Hand-over after the visit to the builders' merchants' buying group

They need a hand-operated caulking gun with a revolving cartridge holder, for their own range. The users are window fitters and renovation crews who run sealant all day and now and then press out stiff anchor resin. Volume is 100,000 a year.

**What it must take**
- Standard cartridges of up to 310 ml: body 47 to 50 mm outside and 215 to 230 mm long, bore 46 mm, neck 15 mm.
- Cartridges are changed on a ladder, so nothing may have to come off the gun.
- Crews carry several products and want to read the label with the cartridge in place.

**What it must do**
- Push the cartridge's piston with 1,500 N for resin, at no more than 200 N of hand force with the fingers in the middle of the trigger.
- Deliver at least 8 ml for a full squeeze with ordinary sealant.
- Hold its pressure between squeezes, and let it off with the thumb. With no pressure standing, 30 N of thumb force is the most they accept.
- Let a slanted nozzle be aimed anywhere round the full circle, and keep it there when the hand lets go.

**Size and surroundings**
- It ships in a carton with 410 x 225 x 70 mm inside, with the plunger pushed home.
- 950 g at most, without a cartridge.
- It hangs on an 8 mm peg in the van.
- Building sites: rain, dust, smeared sealant, work gloves, hands of all sizes.

**Our side**
We are a hand-tool works. Assembly is by hand at benches, with small presses and ordinary hand tools; there is no automatic line. The toolroom will not build a mould or die with more than two side slides.

---

**What the squeeze has to pay for**

A 46 mm bore holds 1.66 ml per millimetre, so 8 ml a squeeze means 4.8 mm of piston travel and 310 ml means 187 mm. The heavy case is 1,500 N on the piston. It runs through the cartridge into the front of the holder, back along the holder, and into the body. The same 1,500 N has to be held between squeezes.

I allow about 85 mm between palm and fingers, which a gloved hand can still close with force. With the fingers 85 mm below the pivot, a 36° swing moves them 53 mm. At 200 N that is 10.7 J at best. Moving 1,500 N through 6 mm takes 9 J, so little is left for friction and springs. This is the tight spot of the whole gun.

**Stepping the rod forward**

A toothed rod with a pawl is the obvious drive. With 3 mm teeth, a 6 mm stroke gives 3 or 6 mm and nothing between, so the bead comes in steps. I use a smooth 8 mm rod and a plate that cocks on it and bites. It takes up any length of stroke.

The trigger turns on a 6 mm pin 26 mm under the rod. A second pin, 10.5 mm from the first, pushes the plate's foot forward by 6.1 mm. Cocking and play cost about 0.8 mm, which leaves 5.3 mm, or 8.8 ml. A 9 mm crank would ease the hand by a seventh but deliver only 7.4 ml, so 10.5 mm stays.

The plate must lock itself on a dry rod, where I count on a friction coefficient of 0.15. Its 8.12 mm bore is relieved to a land of 3.5 mm. Cocked by 1.9°, the biting edges stand 3.8 mm apart along the rod, and the pin pushes at least 15.6 mm off the axis. The plate therefore holds from 3.8 / (2 x 15.6) = 0.12. A bore bearing over 7.5 mm would need 0.24 and slip. Two horns on the plate's back rest on the body and keep it square at rest; otherwise it would grip when the rod is drawn back. The plate is pressed and sintered steel, hardened, because horns, foot and stepped bore all lie along one pressing direction.

**Holding and letting go**

Behind the body a 3 mm lever hangs from a lug, with the rod through its 8.4 mm hole. A spring cocks it by 6.5°. It lets the rod go forward and bites when the rod is pushed back, from a friction of 0.10. At 4 mm thick it would need 0.12. I take the surer bite and for now accept a highly stressed lever: 1,500 N x 16 mm on a 24 x 3 mm section is about 670 MPa in bending just above the hole. It is C45, stamped, hardened to a spring temper and zinc plated; it must be baked after plating, or hydrogen can crack it. The thumb pushes its tail forward by 4.5° and the rod is free.

The rod is X46Cr13, a stainless steel that can be induction hardened where the plates bite, and is left bare, without oil. In 42CrMo4 it would rust if it were left wet. Over its longest free length of 227 mm it buckles at about 8 kN; a 6 mm rod would buckle at 2.6 kN, too close for a push that may be off centre. Its rear end is bent to a pull hook. Two ears pinched out of it meet the lever with the thrust disc still 2 mm short of the front cap. The lever yields to them, so a hard squeeze can still press the disc on the cap.

**A holder that opens, turns and shows the label**

A closed steel tube, even 1 mm thick, would add about 190 g to the holder and bring the gun to 1.04 kg, and it has to be loaded from the end. A half-round trough is strong enough and loads from the side, but hides half the label. I use two straps, 22 mm wide, between a rear cup and a front cap. They leave a 55 mm opening for the 50 mm cartridge. Each strap is 1.5 mm thick; together they see 23 MPa in tension and about 42 MPa in bending, because they sit 6.6 mm to one side of the thrust line.

The cartridge's tail goes into the cup, and its neck drops into a 22 mm slot in the cap. The cap is 2.5 mm thick because its floor takes the whole thrust with one side cut away. Cup, cap and straps are S355 sheet, drawn or pressed, projection welded, then powder coated together.

A plain nut clamping the cup would work loose as the holder turns. Instead a hollow shoulder screw is tightened against the body, and the cup turns on its shoulder between an acetal ring and a 3 mm washer. A wave washer under the screw's head presses the stack with about 100 N, so that the holder stays where it is set. The rod runs through the screw, which is cold formed from C10C.

**The body**

Pressed steel halves would need a separate threaded hub, rod guide and lug, all joined at the bench. One A380 die casting includes them. It parts in the middle plane and needs two slides, our limit. It asks for 2° of draft, a 3 mm web in the grip in place of a solid block, and drilling and tapping afterwards. The plate works in a closed window; the bar above it carries about 890 N of the thrust, or 20 MPa before bending. The trigger is a hollow die casting with one slide. Both are powder coated. The two pins are cold headed 23MnB4, hardened.

The thrust disc is dished 2.5 mm sheet, so its nut stays below the pushing face. We coil the two springs. Bought parts are the circlips, the pivot's washer, the wave washer and the M6 locknut.

**Putting it together at a bench**

1. Weld and coat the holder.
2. Lay the drive plate in the window, slide the trigger on, press in both pins, and fit the washer and circlips.
3. Pass the drive spring in through the hub.
4. Stack ring, holder, washer and wave washer, and tighten the shoulder screw, with thread locker, using a long 10 mm key through the nozzle slot.
5. Seat the brake spring and hook the lever up in front of its lug.
6. Hold the disc in the holder, feed the rod in from behind, and tighten the nut through the slot.

**Check against the brief**

- **Cartridges:** to be tested. A rigid 50 x 230 mm body swings in with only about 0.2 mm to spare by my estimate; if it binds, the straps must be longer. A 215 mm one is 7 mm shorter than the way from the cup's rim to the cap's floor, and wants a steadying hand until the disc has entered it. On a ladder the holder must be loaded with its open side up, so that the cartridge lies on the straps, whose lower edges are then 45 mm apart. The rod's 221 mm of travel covers the 187 mm.
- **Change without removing anything:** met, through the open side.
- **Label:** met; the straps cover 44 mm of a 157 mm circumference.
- **1,500 N at 200 N of hand force:** missed. Leverage alone asks 1,500 x 10.5 / 85 = 185 N at the end of the stroke; with springs and friction I estimate 230 N. Only a hand 100 mm or more below the pivot stays within 200 N. So the trigger's whole finger face, and the grip with it, must move 15 mm down: 230 x 85 / 100 = 196 N, so close that it must still be measured. The gun becomes 215 mm tall, the thumb sits 15 mm further below its lever, and the fingers travel 63 mm, 10 mm more, which takes the reach past the 85 mm I allow and is harder on small hands.
- **8 ml a squeeze:** to be tested. It is 8.8 ml with next to no thrust. At full thrust everything gives, and I expect about 6 ml, so 8 ml holds only up to about 400 N. If ordinary sealant needs more, body and holder must be stiffer, since a longer crank costs hand force.
- **Holding pressure:** to be tested. The lever locks on a dry rod, but the edge of its hole just yields at 1,500 N, so it must be strengthened first. An oily rod may slip in the drive plate until it is wiped; the body needs a wiper, since a shorter land could split the plate.
- **Release at 30 N:** met with no pressure standing, but letting off full pressure by thumb is missed. The spring's 22 N at 20 mm from the lug needs about 7 N at the thumb. Against a standing 1,500 N, at a friction of 0.15, it takes 1,500 x (20.3 - 3.9 / 0.3) / 60, or about 180 N. That is too much for a thumb: the lever needs a much longer tail, which also suits the lowered hand.
- **Aiming:** the full circle is met; staying put rests on an estimated 0.5 Nm of friction, to be tested.
- **Carton:** met, at 365 x 200 mm and 61 mm at the holder's widest position; the 215 mm of the changed handle fits too.
- **Mass:** met as drawn, at 850 g against 950 g; the longer handle, the stronger cap and the stronger, longer lever must still be added.
- **8 mm peg:** met, by a 9.2 mm slot in the fin.
- **Site and hands:** open. The bare sintered plate and the blackened pins, circlips and washers will rust in rain and need a better finish; dust and sealant are to be tested. If small gloved hands can't close the lowered trigger, we must ask the buyers whether force or millilitres give way.

Weak spots remain. Nothing limits the thrust. The cap's cut wall comes near yield at about 1,500 N, and the edge of the lever's hole just yields there, so I expect some thousands of strokes at full load. Both must be sized, with a margin, for the hardest squeeze a hand can give; a thicker lever gives up some bite. All of these go on the test list.

The model that follows doesn't yet have the lowered handle, the stronger cap and lever, the lever's longer tail, the wiper or the better finishes. They hold up its release until the handle has been tried with small gloved hands and its pull and the thumb's push measured at 1,500 N, cap and lever tried at the thrust the strongest hand reaches on the lowered trigger, about 18% more than now (100 / 85), and the stainless rod's bite wet and dry.

design.py (build123d, millimetres) builds the pieces and their assembly, and ends with product, the parts list, where each made piece names the folder of its shop programs. Its other words: bodies: what moves as one, the first standing still; joins: how the copies of a body hold; joints: a tree, each at 0 in the pose drawn; after: joints that move first; holds_by: the pair that keeps a setting, or hand, or load; flexible: thin and springy; stops: copies that meet at the end of a range; followers: pushed along until they touch; springs: their two ends; order: each copy with the way it comes from, and how far; show: about six seconds of the product at work; stands: false if it is held, hung or bolted down; set: formed after fitting; yearly: how many are made in a year; spec: the ratings, loads, sizes and flows of such a product.

FILE: design.py
"""Skeleton caulking gun with a revolving cradle, for 300 ml cartridges."""

from functools import cache
from math import atan2, cos, radians, sin, tan

from build123d import *


# x runs forward from the flange's face and z up from the rod's axis. An outline is a list of corners (x, z, radius).
AXIS_HEIGHT = 158.7
THRUST = 1500  # newtons
DRAWN_BACK = 150  # the rod's place in a part-used cartridge
DRAFT = 2

# Rod
ROD_D, GUIDE_D, ROD_CHAMFER = 8, 8.2, 0.5
ROD_SHOULDER, ROD_THREAD_D, ROD_THREAD_L = 233, 6, 10.5  # M6 end
HOOK_X, HOOK_R, HOOK_ANGLE, HOOK_TAIL = -87.5, 25.5, 145, 16.5
EAR_L, EAR_SPAN, EAR_T, DENT_DEPTH = 5.5, 10.4, 1.8, 1

# Trigger and its pins
PIVOT, CRANK, CRANK_ANGLE, SWING = (-37.2, -26.1), 10.5, 38, 36
DRIVE = (PIVOT[0] - CRANK * sin(radians(CRANK_ANGLE)), PIVOT[1] + CRANK * cos(radians(CRANK_ANGLE)))
ADVANCE = CRANK * (sin(radians(CRANK_ANGLE)) - sin(radians(CRANK_ANGLE - SWING)))
TRIGGER_SIDE = [(-56.5, -18.5, 9), (-41.5, -5, 8.5), (-20.5, -35.5, 16), (5, -41, 0), (40, -100, 0), (31, -130, 0),
                (17, -152.5, 6), (-2.5, -136.5, 32), (-7.5, -92, 70), (-31, -47.5, 110)]  # head, rear edge and tip
TRIGGER_FRONT = [(-11.5, 5, 0), (-11.5, -37, 4), (-5.7, -40.7, 9), (-2, -48.6, 9), (-4, -61, 10), (10.3, -86, 85),
                 (9, -134, 24), (30, -151, 0), (20, -170, 0), (-70, -170, 0), (-70, 5, 0)]  # the face under the fingers
TRIGGER_HOLLOW = [(-13.5, 10, 0), (-13.5, -40, 7), (-5, -45.5, 7), (-7.6, -61.6, 13), (6.7, -87, 84),
                  (5.4, -135.7, 27), (30, -155.6, 0), (20, -180, 0), (-80, -180, 0), (-80, 10, 0)]
TRIGGER_HALF, TRIGGER_ROUND = 10.5, 7.5  # width
HOLLOW_HALF, HOLLOW_ROUND, HOLLOW_LEAN = 6.4, 4, 25
CHEEKS = 2 * TRIGGER_HALF + 0.5
PIN_D, PIN_HOLE_D, PIN_END = 6, 6.1, 1.5
PIN_HEAD_D, PIN_HEAD_H = 9, 2
KNURL_D, KNURL_L = 6.2, 4  # under the head; it keeps each pin from turning in the far cheek
GROOVE_D, GROOVE_W, CLIP_T, CLIP_D, CLIP_EYE = 5.7, 0.8, 0.7, 7.8, (4.1, 1.4)  # DIN 471 circlip 6 x 0.7 and its groove
SHIM_D, SHIM_BORE, SHIM_T = 11, 6.4, 1.6  # ISO 7092 washer M6

# Drive plate; half its outline is given as (y, z, radius)
PLATE_X, PLATE_T, PLATE_BORE = DRIVE[0] + PIN_D / 2, 8.5, 8.12
PLATE_SIDE = [(9.5, 12.3, 6), (9.5, -3.8, 3), (5.5, -7.4, 2), (5.5, -19.3, 1.5)]
# The land is short enough for the cocked plate to lock itself, and long enough not to split it; a cone backs each biting edge
PLATE_LAND, PLATE_RELIEF_D, PLATE_CHAMFER = 3.5, 9.5, 1
# A horn on each side of the rod rests on the guide's boss and holds the plate square, so that the rod can be drawn back
HORN_D, HORN_H, GUIDE_FACE = 14, 6.5, -46.2
HORN_L = PLATE_X - GUIDE_FACE
BITE = 0.8  # what cocking the plate and the play take from each stroke

# Release lever; its lengths run down from the lug's nose, on which it rocks
NOSE, NOSE_R = (-68.3, 20.3), 1.5
LEVER_T, LEVER_W, LEVER_BORE, LEVER_TILT, LEVER_SWING = 3, 24, 8.4, 6.5, 4.5
LEVER_TOP, LEVER_KNEE, LEVER_BEND, LEVER_BEND_R, LEVER_TAIL = 1.5, 44.5, 31, 8, 20
FORK_W, FORK_ROOT, FORK_R, TAIL_R = 5, 9.5, 1.5, 5
LEVER_HOLE = (NOSE[1] - (NOSE_R + LEVER_T / 2) * sin(radians(LEVER_TILT))) / cos(radians(LEVER_TILT))
OVERRUN = NOSE[1] * (tan(radians(LEVER_TILT)) - tan(radians(LEVER_TILT - LEVER_SWING)))  # the pressed lever gives way to the rod's ears

# Frame: each part is an outline, drawn out to a half width on both sides
FIN_HALF, WEB_HALF, GUSSET_HALF, BODY_HALF, POST_HALF, LUG_HALF, HEEL_HALF, GRIP_HALF = 2, 1.5, 3, 4, 7.5, 7.5, 10, 11
FIN_TOP = 41
FIN = [(-3.5, 18, 0), (-3.5, 21.5, 0), (-25.8, FIN_TOP, 4), (-46, FIN_TOP, 16), (-69.5, 25.3, 10), (-76, 11.5, 3), (-57, 11.5, 0), (-54, 18, 2)]
HANG_SLOT_AT, HANG_SLOT, TAG_HOLE_AT, TAG_HOLE_D = (-37.8, 28.5), (15.8, 9.2), (-23.9, 26.3), 4.4
LUG = [(-69.9, 21.8, 2), (-78.5, 10.6, 3.2), (-69.5, 10.6, 2.2), (-66.4, 21.8, NOSE_R)]
BODY = [(-4, 21.3, 0), (-60.3, 21.3, 8), (-60.3, 7, 0), (-58, 5, 0), (-58, -5, 0), (-49.6, -5, 0), (-49.6, -33.5, 8), (-41.8, -37, 1.5),
        (-50.5, -45.5, 14), (-53.3, -60.5, 1.5), (-66, -66.3, 0), (-65.2, -69.3, 0), (-49.7, -62.6, 2.5), (-46.3, -44.3, 15), (-4, -21.8, 0)]
WINDOW_REAR, WINDOW_FRONT, WINDOW_TOP, WINDOW_FLOOR = -46.7, -22, 15.6, -21.1
BLOCK_REAR, BLOCK_FRONT, BLOCK_TOP = -60, -52, 10
WINDOW = [(WINDOW_REAR, WINDOW_FLOOR, 2), (WINDOW_FRONT, WINDOW_FLOOR, 4), (WINDOW_FRONT, WINDOW_TOP, 4),
          (BLOCK_FRONT, WINDOW_TOP, 2), (BLOCK_FRONT, 0, 0), (WINDOW_REAR, 0, 0)]
GUSSET = [(-55, 18, 0), (-55, 7, 0), (-48.6, 7, 0), (-48.6, 11.3, 2), (-46.2, 13, 1.5), (-45.6, 15.4, 2), (-41, 16.2, 0), (-41, 18, 0)]
LEDGE = [(-62.6, 21.6, 0.8), (-62.6, 19.3, 0.8), (-55, 19.3, 0), (-50, 20.8, 0)]  # the top bar runs on to the lever's fork
BLOCK = [(BLOCK_REAR, BLOCK_TOP, 3.5), (BLOCK_REAR, -BLOCK_TOP, 3.5), (BLOCK_FRONT, -BLOCK_TOP, 3.5), (BLOCK_FRONT, BLOCK_TOP, 3.5)]
GUIDE_BOSS = [(-54, 0, 0), (-54, 9.5, 0), (GUIDE_FACE - 0.3, 9.5, 3.5), (GUIDE_FACE + 0.3, 0, 0)]
POST = [(-59.5, -6, 0), (-60.5, -10.5, 3), (-65.8, -15.8, 4.5), (-61.4, -21.3, 5), (-61.4, -43, 0), (-55.2, -43, 0), (-55.2, -6, 0)]
HEEL = [(-62, -33.5, 2), (-62, -44.3, 2), (-50.3, -44.3, 2), (-55.5, -36.5, 5)]
WEB = [(-58, -7, 0), (-58, -42, 0), (-74, -60, 0), (-65, -68, 0), (-78.5, -143, 0), (-70.3, -154, 0),
       (-50.9, -61.5, 0), (-49.8, -49, 0), (-39, -36, 0), (-48, -24, 0), (-48, -7, 0)]
BACK = [(-60.5, -38.5, 2.2), (-79.8, -61.3, 3), (-66.5, -67, 10), (-83.3, -146, 22), (-72.5, -160.4, 2.2),
        (-68.3, -153.5, 2.2), (-77, -144.5, 16), (-61, -66, 13), (-71.5, -59.5, 1), (-56, -41.5, 2.2)]
BACK_CROWN = 1.7
FLANGE_D, FLANGE_T, HUB_D, HUB_FRONT = 46, 6.5, 24, -11
HUB = [(0, 0, 0), (0, FLANGE_D / 2, 0), (-FLANGE_T, FLANGE_D / 2, 1), (HUB_FRONT, HUB_D / 2, 1),
       (WINDOW_FRONT - 0.5, HUB_D / 2, 0), (WINDOW_FRONT - 0.5, 0, 0)]
FLANGE_RIB = [(-10.3, 3.2, 1.5), (-10.3, -3.2, 1.5), (-3, -3.2, 0), (-3, 3.2, 0)]
FLANGE_POCKET = [(1, 10.3, 0), (-8.3, 11.1, 1), (-3.8, 19.3, 1), (1, 19.9, 0)]  # cored out under the swivel ring
SEAT_D, SEAT_X = 17.8, -54.6  # recess for the brake spring
SEAT = [(SEAT_X, 0, 0), (SEAT_X, SEAT_D / 2 - 0.2, 0.5), (BLOCK_REAR - 2, SEAT_D / 2 + 0.3, 0), (BLOCK_REAR - 2, 0, 0)]
PIVOT_BOSS_D, PIVOT_BOSS_HALF = 12, 5.8  # room between the cheeks for the powder coat on both castings
EJECTOR_DEPTH = 0.3
EJECTORS = [(-15, 15.8, BODY_HALF, 6), (-16, -17, BODY_HALF, 6), (-44.5, -31.5, BODY_HALF, 4.5),
            (-28.3, 35, FIN_HALF, 6), (-60.3, -55.3, WEB_HALF, 6), (-69.3, -129.5, WEB_HALF, 6)]  # x, z, half width, diameter

# Cradle: a standard cartridge of 50 x 230 goes tail first into the cup and swings past the cap; the slot takes its 15 mm neck
SHEET_T, CAP_T = 1.5, 2.5
CUP_D, CUP_CORNER, CUP_DEPTH = 54.5, 4.5, 21
CAP_D, CAP_CORNER, CAP_DEPTH, CAP_X, CAP_LIP, CAP_TIP = 56, 6, 15, 248, 5, -14.5
CAP_CUT = [(-3.3, CAP_DEPTH + 1, 0), (-4.7, CAP_LIP, 4), (CAP_TIP, CAP_LIP, 1), (CAP_TIP, -1, 0), (-CAP_D, -1, 0), (-CAP_D, CAP_DEPTH + 1, 0)]
NOZZLE_SLOT, SLOT_MOUTH_R = 22, 4
STRAP_X, STRAP_L, STRAP_W, STRAP_CORNER, STRAP_R, STRAP_AT, CRADLE_TURN = 8.5, 235, 22, 2, CAP_D / 2, 76.5, 30
RIB_L, RIB_R, RIB_H, RIB_ROOT = 174, 3.5, 1.5, 2
DIMPLE_IN, DIMPLE_ANGLE, DIMPLE_R, DIMPLE_DEPTH = 5, 15, 2, 0.6
# Before welding, each dimple is deeper and has an ISO 8167 projection of 4 x 1 under it
PROJECTION_R, PROJECTION_H, EMBOSS_DEPTH = 2.5, 1, 1.35
# Swells in the walls, as (middle angle, span, start, ramp, rise): the flared rims, and a land under each strap
FLARE_L, FLARE = 4, (3.7, 0.6)
CUP_SWELLS = [(0, 360, CUP_DEPTH - FLARE_L, *FLARE), *[(side * STRAP_AT, 60, 4.8, 1.2, STRAP_R - CUP_D / 2) for side in (1, -1)]]
CAP_SWELLS = [(0, 100, CAP_DEPTH - FLARE_L, *FLARE)]
LOADING = [0, 80 * sin(radians(CRADLE_TURN)), -80 * cos(radians(CRADLE_TURN))]  # the way out through the cradle's open side

# Swivel
RING_D, RING_T = 45, 2.5
SWIVEL_BORE, WASHER_D, WASHER_T = 17.2, 43, 3
# A light wave washer, of the kind that preloads ball bearings: pressed from its free height into the gap, it gives about 100 N
WAVE_D, WAVE_BORE, WAVE_T, WAVE_FREE, WAVE_GAP, WAVES = 27, 17.5, 0.4, 1.3, 0.9, 3
RETAINER_D, RETAINER_PITCH, RETAINER_L, SHOULDER_D, HEAD_D, HEAD_H = 14, 1, 16, 16.8, 28, 4
SOCKET_AF, SOCKET_DEPTH, LEAD_IN = 10, 6, 0.5  # for a long 10 mm hexagon key, through the nozzle slot
SHOULDER_L = RING_T + SHEET_T + WASHER_T + WAVE_GAP
TAP_DRILL, TAP_DEPTH = RETAINER_D - RETAINER_PITCH, RETAINER_L + 2 * RETAINER_PITCH
RUN_OUT_D, RUN_OUT_L = 14.5, 1.2  # the hub's mouth clears the end of the retainer's thread

# Thrust disc, for a cartridge bore of 46
DISC_D, DISC_T, DISC_BORE, DISC_FLAT_D, DISC_MOUTH_D, DISC_DEPTH, DISC_BEND_R = 43, 2.5, 6.2, 17, 35, 8, 2.5
NUT_AF, NUT_H, NUT_COLLAR_D, NUT_COLLAR_H = 10, 5.2, 9.4, 1.8  # ISO 7040 nylon-insert nut M6
ROD_TRAVEL = ROD_SHOULDER - SHOULDER_L - HEAD_H


def lever_x(z, depth=0):
    """Where the cocked lever's rear face, or a layer so deep in it, lies at height z."""
    return NOSE[0] + (NOSE_R + depth) / cos(radians(LEVER_TILT)) - (NOSE[1] - z) * tan(radians(LEVER_TILT))


# Springs, as fitted
DRIVE_SPRING_D, DRIVE_WIRE, DRIVE_SPRING_L = 12, 1.2, -RETAINER_L - PLATE_X - PLATE_T
BRAKE_SPRING_D, BRAKE_WIRE = 16.5, 1.3
BRAKE_SPRING_L = SEAT_X - lever_x(BRAKE_SPRING_D / 2, LEVER_T)

ON_BASE = (Align.CENTER, Align.CENTER, Align.MIN)


def outline(corners):
    with BuildSketch() as face:
        with BuildLine():
            FilletPolyline(*[c[:2] for c in corners], radius=[c[2] for c in corners], close=True)
        make_face()
    return face.sketch


def round_face(centre, diameter):
    with BuildSketch() as face, Locations(centre):
        Circle(diameter / 2)
    return face.sketch


def pad(face, half, edge=0, angle=DRAFT):
    """A face drawn out to both sides of the parting plane, with draft and rounded edges; a negative angle gives an opening."""
    with BuildPart() as part:
        extrude(face, half, dir=(0, 0, 1))
        draft(faces().filter_by(Plane.XY, reverse=True), Plane.XY, angle)
        if edge:
            fillet(faces().sort_by(Axis.Z)[-1].edges(), edge)
        mirror(about=Plane.XY)
    return Plane.XZ * part.part


def blend(web, wall, half, radius):
    """A wall that stands on a web of that half thickness, with a fillet at its root."""
    both = web + wall
    return both.fillet(radius, [e for e in new_edges(web, wall, combined=both) if abs(abs(e.center().Y) - half) < 0.001])


def turned(corners, axis=Axis.X):
    with BuildPart() as part:
        with BuildSketch(Plane.XZ):
            add(outline(corners))
        revolve(axis=axis)
    return part.part


def tube(outside, bore, length):
    with BuildPart() as part:
        with BuildSketch():
            Circle(outside / 2)
            Circle(bore / 2, mode=Mode.SUBTRACT)
        extrude(amount=length)
    return part.part


def frame_head():
    """Top bar and lower bar round the window, the rib round the grip's pocket, the hub with its flange, and the pivot's boss."""
    with BuildPart() as head:
        add(blend(pad(outline(BODY), BODY_HALF, 0.8), turned(HUB), BODY_HALF, 0.7))
        add(pad(outline(WINDOW), HUB_D, angle=-DRAFT), mode=Mode.SUBTRACT)
        fillet(edges(Select.NEW), 0.8)
    return blend(head.part, pad(round_face(PIVOT, PIVOT_BOSS_D), PIVOT_BOSS_HALF, 0.5), BODY_HALF, 0.7)


def frame_fin():
    with BuildSketch() as slot, Locations(HANG_SLOT_AT):
        SlotOverall(*HANG_SLOT)
    with BuildPart() as fin:
        add(pad(outline(FIN), FIN_HALF, 0.8))
        add([pad(hole, FIN_HALF, angle=-DRAFT) for hole in (slot.sketch, round_face(TAG_HOLE_AT, TAG_HOLE_D))], mode=Mode.SUBTRACT)
        add(pad(outline(LUG), LUG_HALF, 0.6))
    return fin.part


def frame_grip():
    """A thin web, the crowned back that lies in the palm, and the post whose bump stops the release lever."""
    with BuildPart() as back:
        for side in (-1, 0, 1):
            with BuildSketch(Plane.XZ.offset(side * GRIP_HALF)):
                add(outline(BACK))
                if side:
                    offset(amount=-BACK_CROWN)
        loft()
        fillet(faces().filter_by(Plane.XZ).edges(), 0.4)
    grip = blend(pad(outline(WEB), WEB_HALF, 0.8), back.part, WEB_HALF, 1.5)
    return blend(grip, pad(outline(POST), POST_HALF, 1), WEB_HALF, 1)


@cache
def frame_casting():
    """The frame as the two die halves form it."""
    with BuildPart() as frame:
        add(blend(frame_grip(), frame_head(), WEB_HALF, 0.7))
        add([frame_fin(), turned(GUIDE_BOSS),
             pad(outline(BLOCK), GRIP_HALF, 2),
             pad(outline(HEEL), HEEL_HALF, 1.2),
             pad(outline(GUSSET), GUSSET_HALF, 0.8),
             pad(outline(LEDGE), GUSSET_HALF, 0.5),
             pad(outline(FLANGE_RIB), FLANGE_D / 2 - 0.6, 0.6)])
        for x, z, half, diameter in EJECTORS:
            with Locations(Plane.XZ.offset(half - EJECTOR_DEPTH) * Pos(x, z)):
                Cylinder(diameter / 2, EJECTOR_DEPTH, align=ON_BASE, mode=Mode.SUBTRACT)
    return frame.part


def make_frame():
    with BuildPart() as frame:
        add(frame_casting())
        add([turned(SEAT), turned(FLANGE_POCKET)], mode=Mode.SUBTRACT)
        with Locations(Plane.YZ):
            CounterBoreHole(TAP_DRILL / 2, RETAINER_D / 2, TAP_DEPTH, 2 - WINDOW_FRONT)
            CounterBoreHole(GUIDE_D / 2, RUN_OUT_D / 2, RUN_OUT_L, -BLOCK_REAR)
        with Locations(Plane.XZ.offset(POST_HALF)), Locations(PIVOT):
            Hole(PIN_HOLE_D / 2, 2 * POST_HALF)
    return frame.part


def trigger_hollow():
    """The room between the cheeks; it widens toward the grip, the way its slide leaves."""
    lean, slope = radians(HOLLOW_LEAN), tan(radians(DRAFT))
    with BuildPart() as hollow:
        with BuildSketch(Plane.XZ):
            add(outline(TRIGGER_HOLLOW))
        extrude(amount=2 * HOLLOW_HALF, both=True)
        for side in (1, -1):
            split(bisect_by=Plane((PIVOT[0], side * HOLLOW_HALF, PIVOT[1]), z_dir=(-slope * cos(lean), -side, -slope * sin(lean))))
        flanks = faces().sort_by(SortBy.AREA)[-2:]
        fillet(flanks.edges().filter_by_position(Axis.X, -20, 30).filter_by_position(Axis.Z, -150, 5), HOLLOW_ROUND)
    return hollow.part


@cache
def trigger_casting():
    with BuildPart() as trigger:
        add(pad(outline(TRIGGER_FRONT), TRIGGER_HALF, TRIGGER_ROUND))
        add(pad(outline(TRIGGER_SIDE), TRIGGER_HALF, 1.2), mode=Mode.INTERSECT)
        add(trigger_hollow(), mode=Mode.SUBTRACT)
    return trigger.part


def make_trigger():
    with BuildPart() as trigger:
        add(trigger_casting())
        with Locations(Plane.XZ.offset(TRIGGER_HALF)), Locations(PIVOT, DRIVE):
            Hole(PIN_HOLE_D / 2, CHEEKS)
    return trigger.part


def pin_profile(grip):
    """(r, z) of a pin as headed; z runs from under the head."""
    head, shank, tip, edge = PIN_HEAD_D / 2, PIN_D / 2, grip + GROOVE_W + PIN_END, 0.5
    return [(0, -PIN_HEAD_H), (head - edge, -PIN_HEAD_H), (head, edge - PIN_HEAD_H), (head, 0),
            (KNURL_D / 2, 0), (KNURL_D / 2, KNURL_L - edge), (shank, KNURL_L), (shank, tip - edge), (shank - edge, tip), (0, tip)]


def grooved_pin(grip):
    with BuildPart() as pin:
        add(turned([(r, z, 0) for r, z in pin_profile(grip)], Axis.Z))
        with Locations((0, 0, grip)):
            add(tube(PIN_HEAD_D, GROOVE_D, GROOVE_W), mode=Mode.SUBTRACT)
    return pin.part


def make_pivot_pin():
    return grooved_pin(CHEEKS + SHIM_T)


def make_drive_pin():
    return grooved_pin(CHEEKS)


def make_circlip():
    with BuildPart() as clip:
        with BuildSketch():
            with Locations((-0.25, 0)):
                Circle(CLIP_D / 2)
            with Locations(CLIP_EYE, (CLIP_EYE[0], -CLIP_EYE[1])):
                Circle(1.3)
                Circle(0.6, mode=Mode.SUBTRACT)
            Circle(GROOVE_D / 2, mode=Mode.SUBTRACT)
            Rectangle(PIN_D, 0.6, align=(Align.MIN, Align.CENTER), mode=Mode.SUBTRACT)
        extrude(amount=CLIP_T)
    return clip.part


def make_pivot_washer():
    return tube(SHIM_D, SHIM_BORE, SHIM_T)


def plate_outline():
    return outline(PLATE_SIDE + [(-y, z, r) for y, z, r in reversed(PLATE_SIDE)])


def plate_horns():
    """A rib across the plate's back; the relief parts it into the two horns."""
    with BuildSketch() as horns:
        Circle(HORN_D / 2)
        Rectangle(2 * HORN_D, HORN_H, mode=Mode.INTERSECT)
        fillet(vertices(), 1.5)
    return horns.sketch


def plate_core(bore, reach):
    """The land's bore, and behind it the relief, whose cone leads the rod in."""
    r, land = PLATE_RELIEF_D / 2, PLATE_T - PLATE_CHAMFER - PLATE_LAND
    cone = land - r + PLATE_BORE / 2
    return turned([(0, -reach, 0), (r, -reach, 0), (r, cone, 0), (bore / 2, cone + r - bore / 2, 0), (bore / 2, reach, 0), (0, reach, 0)], Axis.Z)


def make_drive_plate():
    """The drive pin pushes its foot; it cocks, and the edges of its land bite the rod and carry it forward."""
    with BuildPart() as plate:
        extrude(plate_outline(), PLATE_T)
        extrude(plate_horns(), HORN_L, dir=(0, 0, -1))
        fillet(faces().filter_by(Plane.XY).sort_by(Axis.Z)[1].inner_wires().edges(), 0.6)
        add(plate_core(PLATE_BORE, PLATE_T), mode=Mode.SUBTRACT)
        chamfer(faces().sort_by(Axis.Z)[-1].inner_wires().edges(), PLATE_CHAMFER)
    return plate.part

def make_release_lever():
    """Its spring cocks it on the rod, which then can only go forward. x runs down the lever; its front face lies on z = 0."""
    knee = Axis((LEVER_KNEE, 0, LEVER_T + LEVER_BEND_R), (0, -1, 0))
    with BuildPart() as lever:
        with BuildSketch():
            with Locations((-LEVER_TOP, 0)):
                Rectangle(LEVER_TOP + LEVER_KNEE, LEVER_W, align=(Align.MIN, Align.CENTER))
                Rectangle(2 * (LEVER_TOP + FORK_ROOT), FORK_W, mode=Mode.SUBTRACT)
            fillet(vertices().filter_by_position(Axis.X, -LEVER_TOP - 1, FORK_ROOT + 1), FORK_R)
            with Locations((LEVER_HOLE, 0)):
                Circle(LEVER_BORE / 2, mode=Mode.SUBTRACT)
        extrude(amount=LEVER_T)
        root = faces().sort_by(Axis.X)[-1]
        revolve(root, knee, LEVER_BEND)
        extrude(root.rotate(knee, LEVER_BEND), LEVER_TAIL)
        fillet(faces().sort_by(Axis.X)[-1].edges().sort_by(SortBy.LENGTH)[:2], TAIL_R)
    return lever.part

def rod_blank():
    with BuildPart() as rod:
        with BuildLine(Plane.XZ) as path:
            Line((ROD_SHOULDER, 0), (HOOK_X, 0))
            hook = JernArc((HOOK_X, 0), (-1, 0), HOOK_R, HOOK_ANGLE)
            PolarLine(hook @ 1, HOOK_TAIL, 180 + HOOK_ANGLE)
        with BuildSketch(Plane.YZ.offset(ROD_SHOULDER)):
            Circle(ROD_D / 2)
        sweep(path=path.line)
        with BuildSketch(Plane.YZ.offset(ROD_SHOULDER)):
            Circle(ROD_THREAD_D / 2)
        extrude(amount=ROD_THREAD_L)
        ends = faces().filter_by(GeomType.PLANE).sort_by(Axis.X)
        chamfer([ends[0].edge(), ends[-1].edge()], ROD_CHAMFER)
    return rod.part


def make_rod():
    """Two ears are pinched out of the rod: they lift the release lever just before the disc reaches the front cap."""
    ears = lever_x(-EAR_T / 2) - EAR_L / 2
    with BuildPart() as rod:
        add(rod_blank())
        with BuildSketch(), Locations((ears, ROD_D / 2), (ears, -ROD_D / 2)):
            RectangleRounded(EAR_L, 2 * DENT_DEPTH, 0.8)
        extrude(amount=ROD_D / 2, both=True, mode=Mode.SUBTRACT)
        with BuildSketch(), Locations((ears, 0)):
            RectangleRounded(EAR_L, EAR_SPAN, 0.5)
        extrude(amount=EAR_T / 2, both=True)
    return rod.part


def disc_face(lift, reach):
    """Corners (r, z, radius) of the thrust disc's rear face (lift 0) or front face (lift DISC_T), out to a radius."""
    shift = lift * tan(atan2(DISC_DEPTH, (DISC_MOUTH_D - DISC_FLAT_D) / 2) / 2)
    return [(0, lift, 0), (DISC_FLAT_D / 2 - shift, lift, DISC_BEND_R + DISC_T - lift),
            (DISC_MOUTH_D / 2 - shift, DISC_DEPTH + lift, DISC_BEND_R + lift), (reach, DISC_DEPTH + lift, 0)]


def make_thrust_disc():
    with BuildPart() as dish:
        add(turned(disc_face(0, DISC_D / 2) + disc_face(DISC_T, DISC_D / 2)[::-1], Axis.Z))
        Hole(DISC_BORE / 2)
    return dish.part


def make_disc_nut():
    r, edge = NUT_AF / 2, 0.8
    with BuildPart() as nut:
        with BuildSketch():
            RegularPolygon(r, 6, major_radius=False)
        extrude(amount=NUT_H)
        add(turned([(0, 0, 0), (r, 0, 0), (r + 1, edge, 0), (r + 1, NUT_H - edge, 0), (r, NUT_H, 0), (0, NUT_H, 0)], Axis.Z), mode=Mode.INTERSECT)
        with Locations((0, 0, NUT_H)):
            Cone(NUT_COLLAR_D / 2, r - 1, NUT_COLLAR_H, align=ON_BASE)
        Hole(ROD_THREAD_D / 2)
    return nut.part


def cup_form(diameter, corner, top, swells, inset=0):
    """The outside of a drawn cup or, inset by its thickness, the inside; +y is the cradle's closed side."""
    r = diameter / 2 - inset
    with BuildPart() as form:
        add(turned([(0, inset, 0), (r, inset, corner - inset), (r, top, 0), (0, top, 0)], Axis.Z))
        for middle, span, start, ramp, rise in swells:
            with BuildSketch(Plane.XZ.rotated((0, 0, 90 + middle - span / 2))):
                Polygon((r - 1, start), (r, start), (r + rise, start + ramp), (r + rise, top), (r - 1, top), align=None)
            revolve(axis=Axis.Z, revolution_arc=span)
    return form.part


def make_rear_cup():
    with BuildPart() as cup:
        add(cup_form(CUP_D, CUP_CORNER, CUP_DEPTH, CUP_SWELLS))
        add(cup_form(CUP_D, CUP_CORNER, CUP_DEPTH, CUP_SWELLS, SHEET_T), mode=Mode.SUBTRACT)
        Hole(SWIVEL_BORE / 2)
    return cup.part


def make_front_cap():
    with BuildPart() as cap:
        add(cup_form(CAP_D, CAP_CORNER, CAP_DEPTH, CAP_SWELLS))
        add(cup_form(CAP_D, CAP_CORNER, CAP_DEPTH, CAP_SWELLS, CAP_T), mode=Mode.SUBTRACT)
        with BuildSketch(Plane.YZ):
            add(outline(CAP_CUT))
        extrude(amount=CAP_D, both=True, mode=Mode.SUBTRACT)
        with BuildSketch(), Locations((0, -CAP_D / 2)):
            SlotCenterToCenter(CAP_D, NOZZLE_SLOT, rotation=90)
        extrude(amount=CAP_DEPTH, mode=Mode.SUBTRACT)
        fillet(edges().filter_by(Axis.Z).sort_by_distance((0, CAP_TIP, 0))[:2], SLOT_MOUTH_R)
    return cap.part


def strap_form(lift, length):
    """All that lies under the strap's inner face (lift 0) or outer face (lift SHEET_T): a round bar with the rib on top."""
    r, end = RIB_R + lift, RIB_L / 2 + lift
    rib = Pos(0, 0, STRAP_R + RIB_H - RIB_R) * turned([(-end, 0, 0), (-end, -r, r - 0.5), (end, -r, r - 0.5), (end, 0, 0)])
    bar = turned([(-length / 2, 0, 0), (-length / 2, -STRAP_R - lift, 0), (length / 2, -STRAP_R - lift, 0), (length / 2, 0, 0)])
    form = bar + rib
    return form.fillet(RIB_ROOT + SHEET_T - lift, new_edges(bar, rib, combined=form))


def dimples(radius, depth):
    """A ball at each of the four welds, which reaches so deep under the strap's outer face."""
    x, z = STRAP_L / 2 - DIMPLE_IN, STRAP_R + SHEET_T + radius - depth
    with BuildPart() as balls:
        with Locations(Rot(DIMPLE_ANGLE, 0, 0), Rot(-DIMPLE_ANGLE, 0, 0)), Locations((x, 0, z), (-x, 0, z)):
            Sphere(radius, rotation=(0, 90, 0))
    return balls.part


def make_strap():
    """As welded: the projections have melted into the cup and the cap, and the strap lies flush."""
    with BuildPart() as strap:
        with BuildSketch():
            RectangleRounded(STRAP_L, STRAP_W, STRAP_CORNER)
        extrude(amount=CAP_D)
        add(strap_form(SHEET_T, STRAP_L + 2), mode=Mode.INTERSECT)
        add([strap_form(0, STRAP_L + 2), dimples(DIMPLE_R, DIMPLE_DEPTH)], mode=Mode.SUBTRACT)
    return strap.part


def make_swivel_ring():
    return tube(RING_D, SWIVEL_BORE, RING_T)


def make_retainer_washer():
    return tube(WASHER_D, SWIVEL_BORE, WASHER_T)


def make_wave_washer():
    """At its free height: the retainer's head presses its crests down."""
    with BuildPart() as washer:
        for angle in range(0, 181, 30):
            lift = (WAVE_FREE - WAVE_T) * (1 - cos(radians(angle))) / 2
            with BuildSketch(Plane.XZ.rotated((0, 0, angle / WAVES))), Locations((WAVE_BORE / 2, lift)):
                Rectangle((WAVE_D - WAVE_BORE) / 2, WAVE_T, align=Align.MIN)
        loft()
        wave = washer.part + washer.part.mirror(Plane.XZ)
        with PolarLocations(0, WAVES):
            add(wave)
    return washer.part


def make_retainer():
    """A hollow shoulder screw: the cradle turns on it, the rod slides in it and the drive spring bears on its end."""
    with BuildPart() as screw:
        with Locations((0, 0, -RETAINER_L)):
            Cylinder(RETAINER_D / 2, RETAINER_L, align=ON_BASE)
        Cylinder(SHOULDER_D / 2, SHOULDER_L, align=ON_BASE)
        with Locations((0, 0, SHOULDER_L)):
            Cylinder(HEAD_D / 2, HEAD_H, align=ON_BASE)
        with BuildSketch(Plane.XY.offset(SHOULDER_L + HEAD_H)):
            RegularPolygon(SOCKET_AF / 2, 6, major_radius=False)
        extrude(amount=-SOCKET_DEPTH, mode=Mode.SUBTRACT)
        Hole(GUIDE_D / 2)
        chamfer(faces().sort_by(Axis.Z)[0].inner_wires().edges(), LEAD_IN)
    return screw.part


def make_drive_spring():
    return tube(DRIVE_SPRING_D, DRIVE_SPRING_D - 2 * DRIVE_WIRE, DRIVE_SPRING_L)


def make_brake_spring():
    return tube(BRAKE_SPRING_D, BRAKE_SPRING_D - 2 * BRAKE_WIRE, BRAKE_SPRING_L)


def point(x, z=0):
    return [x, 0, AXIS_HEIGHT + z]


def forward(x):
    """The place of a piece whose own z runs forward along the rod."""
    return Plane.YZ.offset(x).location


def across(at, depth):
    """The place of a piece on one of the trigger's pins, so deep from the far cheek."""
    return Plane.XZ.offset(depth - TRIGGER_HALF).location * Pos(at)


if __name__ == "__main__":
    gun = Pos(0, 0, AXIS_HEIGHT)
    cradle = gun * Rot(CRADLE_TURN, 0, 0)
    cocked = Pos(NOSE[0], 0, NOSE[1]) * Rot(0, LEVER_TILT, 0) * Plane((NOSE_R + LEVER_T, 0, 0), (0, 0, -1), (-1, 0, 0)).location
    strap, circlip = make_strap(), make_circlip()
    assembly = Compound(children=[
        gun * make_frame(),  # Frame-1
        gun * make_trigger(),  # Trigger-1
        gun * across(PIVOT, 0) * make_pivot_pin(),  # Pivot pin-1
        gun * across(DRIVE, 0) * make_drive_pin(),  # Drive pin-1
        gun * across(PIVOT, 2 * TRIGGER_HALF) * make_pivot_washer(),  # Pivot washer-1
        gun * across(PIVOT, CHEEKS + SHIM_T) * Rot(0, 0, -65) * circlip,  # Circlip-1
        gun * across(DRIVE, CHEEKS) * Rot(0, 0, 50) * circlip,  # Circlip-2
        gun * forward(PLATE_X) * make_drive_plate(),  # Drive plate-1
        gun * forward(PLATE_X + PLATE_T) * make_drive_spring(),  # Drive spring-1
        gun * cocked * make_release_lever(),  # Release lever-1
        gun * forward(SEAT_X - BRAKE_SPRING_L) * make_brake_spring(),  # Brake spring-1
        gun * make_rod(),  # Rod-1
        gun * forward(ROD_SHOULDER) * make_thrust_disc(),  # Thrust disc-1
        gun * forward(ROD_SHOULDER + DISC_T) * make_disc_nut(),  # Disc nut-1
        gun * forward(0) * make_swivel_ring(),  # Swivel ring-1
        cradle * forward(RING_T) * make_rear_cup(),  # Rear cup-1
        cradle * forward(CAP_X) * Rot(0, 180, 0) * make_front_cap(),  # Front cap-1
        *[cradle * Rot(side * STRAP_AT, 0, 0) * Pos(STRAP_X + STRAP_L / 2, 0, 0) * strap for side in (1, -1)],  # Strap
        gun * forward(RING_T + SHEET_T) * make_retainer_washer(),  # Retainer washer-1
        gun * forward(RING_T + SHEET_T + WASHER_T) * make_wave_washer(),  # Wave washer-1
        gun * forward(0) * make_retainer(),  # Retainer-1
    ])

product = {
    "name": "Skeleton caulking gun",
    "yearly": 100000,
    "pieces": {
        "Frame": {"folder": "frame", "material": "aluminium A380", "finish": "#1e2022 paint",
                  "threads": [{"male": False, "d": RETAINER_D, "pitch": RETAINER_PITCH, "from": [-RUN_OUT_L, 0, 0], "to": [-TAP_DEPTH, 0, 0]}]},
        "Trigger": {"folder": "trigger", "material": "aluminium A380", "finish": "#1e2022 paint"},
        "Pivot pin": {"folder": "pivot_pin", "material": "bolt steel 23MnB4", "finish": "blackened steel"},
        "Drive pin": {"folder": "drive_pin", "material": "bolt steel 23MnB4", "finish": "blackened steel"},
        "Pivot washer": {"bought": "ISO 7092 washer 6.4 x 11 x 1.6", "material": "steel C45", "finish": "blackened steel"},
        "Circlip": {"bought": "DIN 471 circlip 6 x 0.7", "material": "spring steel", "finish": "blackened steel"},
        "Drive plate": {"folder": "drive_plate", "material": "sintered steel", "finish": "steel"},
        "Drive spring": {"folder": "drive_spring", "material": "spring steel", "finish": "zinc steel"},
        "Release lever": {"folder": "release_lever", "material": "steel C45", "finish": "zinc steel"},
        "Brake spring": {"folder": "brake_spring", "material": "spring steel", "finish": "zinc steel"},
        "Rod": {"folder": "rod", "material": "stainless steel X46Cr13", "finish": "steel"},
        "Thrust disc": {"folder": "thrust_disc", "material": "structural steel S355", "finish": "zinc steel"},
        "Disc nut": {"bought": "ISO7040 M6"},
        "Swivel ring": {"folder": "swivel_ring", "material": "acetal (POM)", "finish": "#f2d818 plastic"},
        "Rear cup": {"folder": "rear_cup", "material": "structural steel S355", "finish": "#f5661a paint"},
        "Front cap": {"folder": "front_cap", "material": "structural steel S355", "finish": "#f5661a paint"},
        "Strap": {"folder": "strap", "material": "structural steel S355", "finish": "#f5661a paint", "set": True},
        "Retainer washer": {"folder": "retainer_washer", "material": "structural steel S355", "finish": "zinc steel"},
        "Wave washer": {"bought": "wave spring washer 17.5 x 27 x 0.4, free height 1.3", "material": "spring steel",
                        "finish": "blackened steel", "flexible": True},
        "Retainer": {"folder": "retainer", "material": "cold-heading steel C10C", "finish": "zinc steel",
                     "threads": [{"male": True, "d": RETAINER_D, "pitch": RETAINER_PITCH, "from": [0, 0, 0], "to": [0, 0, -RETAINER_L]}]},
    },
    "bodies": {
        "frame": ["Frame-1"],
        "trigger": ["Trigger-1", "Pivot pin-1", "Drive pin-1", "Pivot washer-1", "Circlip-1", "Circlip-2"],
        "plate": ["Drive plate-1"],
        "lever": ["Release lever-1"],
        "rod": ["Rod-1", "Thrust disc-1", "Disc nut-1"],
        "cradle": ["Rear cup-1", "Front cap-1", "Strap-1", "Strap-2"],
    },
    "joins": [
        *[[strap, end, "weld"] for strap in ("Strap-1", "Strap-2") for end in ("Rear cup-1", "Front cap-1")],  # projection welds
        *[[pin, "Trigger-1", "press"] for pin in ("Pivot pin-1", "Drive pin-1")],  # knurled
        *[[clip, pin, "snap"] for clip, pin in (("Circlip-1", "Pivot pin-1"), ("Circlip-2", "Drive pin-1"))],  # spread with pliers
        ["Retainer-1", "Frame-1", "glue"],  # thread locker
    ],
    "joints": [
        {"name": "squeeze", "type": "hinge", "on": "frame", "moves": "trigger", "at": point(*PIVOT), "axis": [0, 1, 0], "range": [0, SWING]},
        {"name": "drive", "type": "slide", "on": "frame", "moves": "plate", "at": point(PLATE_X), "axis": [1, 0, 0], "range": [0, ADVANCE]},
        {"name": "release", "type": "hinge", "on": "frame", "moves": "lever", "at": point(*NOSE), "axis": [0, -1, 0], "range": [0, LEVER_SWING]},
        # Only drawing back needs the release: forward, the rod slips through the lever
        {"name": "feed", "type": "turn-slide", "on": "frame", "moves": "rod", "at": point(0), "axis": [1, 0, 0], "range": [-ROD_TRAVEL, OVERRUN],
         "after": {"release": LEVER_SWING}, "holds_by": ["Release lever-1", "Rod-1"]},
        {"name": "swivel", "type": "hinge", "on": "frame", "moves": "cradle", "at": point(0), "axis": [1, 0, 0], "holds_by": ["Swivel ring-1", "Rear cup-1"]},
    ],
    "followers": [{"joint": "drive", "between": ["Drive plate-1", "Drive pin-1"], "toward": -1}],
    "stops": [
        {"joint": "squeeze", "at": 0, "between": ["Drive pin-1", "Frame-1"]},
        {"joint": "squeeze", "at": SWING, "between": ["Trigger-1", "Frame-1"]},
        {"joint": "drive", "at": 0, "between": ["Drive plate-1", "Frame-1"]},
        {"joint": "release", "at": 0, "between": ["Release lever-1", "Rod-1"]},
        {"joint": "release", "at": LEVER_SWING, "between": ["Release lever-1", "Frame-1"]},
        # The lever can give 0.4 more off its nose, until the disc lies on the front cap
        {"joint": "feed.slide", "at": OVERRUN, "between": ["Rod-1", "Release lever-1"]},
        {"joint": "feed.slide", "at": -ROD_TRAVEL, "between": ["Thrust disc-1", "Retainer-1"]},
    ],
    "springs": [
        {"copy": "Drive spring-1", "from": ["plate", point(PLATE_X + PLATE_T)], "to": ["frame", point(-RETAINER_L)]},
        {"copy": "Brake spring-1", "from": ["lever", point(SEAT_X - BRAKE_SPRING_L)], "to": ["frame", point(SEAT_X)]},
    ],
    "order": [
        {"group": "cradle", "steps": [
            {"put": ["Rear cup-1"]},
            {"put": ["Strap-1"], "from": [0, -1, 0], "travel": 30},
            {"put": ["Front cap-1"], "from": [1, 0, 0], "travel": 30},
            {"put": ["Strap-2"], "from": [0, 1, 1], "travel": 30},
        ]},
        {"put": ["Frame-1"]},
        {"put": ["Drive plate-1"], "path": [[1, 0, 0], [0, -40, 0]]},
        {"put": ["Trigger-1"], "from": [1, 0, -1], "travel": 60},
        {"put": ["Pivot pin-1", "Drive pin-1"], "from": [0, 1, 0], "travel": 30},
        *[{"put": [copy], "from": [0, -1, 0], "travel": 10} for copy in ("Circlip-2", "Pivot washer-1", "Circlip-1")],
        {"put": ["Drive spring-1"], "from": [1, 0, 0], "travel": 40},
        {"put": ["Swivel ring-1"], "from": [1, 0, 0], "travel": 20},
        {"put": ["@cradle"], "from": [1, 0, 0], "travel": 20},
        *[{"put": [copy], "path": [[50, 0, 0], LOADING]} for copy in ("Retainer washer-1", "Wave washer-1", "Retainer-1")],
        {"put": ["Brake spring-1"], "from": [-1, 0, 0], "travel": 30},
        {"put": ["Release lever-1"], "path": [[-13 * sin(radians(LEVER_TILT)), 0, -13 * cos(radians(LEVER_TILT))], [-30, 0, 0]]},
        {"put": ["Thrust disc-1"], "path": [[-30, 0, 0], LOADING]},
        {"put": ["Rod-1"], "from": [-1, 0, 0], "travel": 330},
        {"put": ["Disc nut-1"], "from": [1, 0, 0], "travel": 30},  # through the nozzle slot
    ],
    "show": [
        {"move": {"release": LEVER_SWING}, "seconds": 0.3},
        {"move": {"feed.slide": -DRAWN_BACK}, "seconds": 1},
        {"move": {"release": 0}, "seconds": 0.3},
        *[step for stroke in (1, 2, 3) for step in (
            {"move": {"squeeze": SWING, "feed.slide": stroke * (ADVANCE - BITE) - DRAWN_BACK}, "seconds": 0.7},
            {"move": {"squeeze": 0}, "seconds": 0.4})],
        {"move": {"swivel": 180}, "seconds": 1.2},
    ],
    "stands": False,
    "spec": {
        "size": [365, 58, 200],
        "grams": 850,
        "work": [{"drive": "squeeze", "by": "hand", "out": "drive", "travel": 5.5, "newtons": THRUST}],
        "loads": [{"joint": "squeeze", "newtons": 200}, {"on": "Front cap-1", "newtons": THRUST, "way": [1, 0, 0]},
                  {"on": "Thrust disc-1", "newtons": THRUST, "way": [-1, 0, 0]}],
    },
}
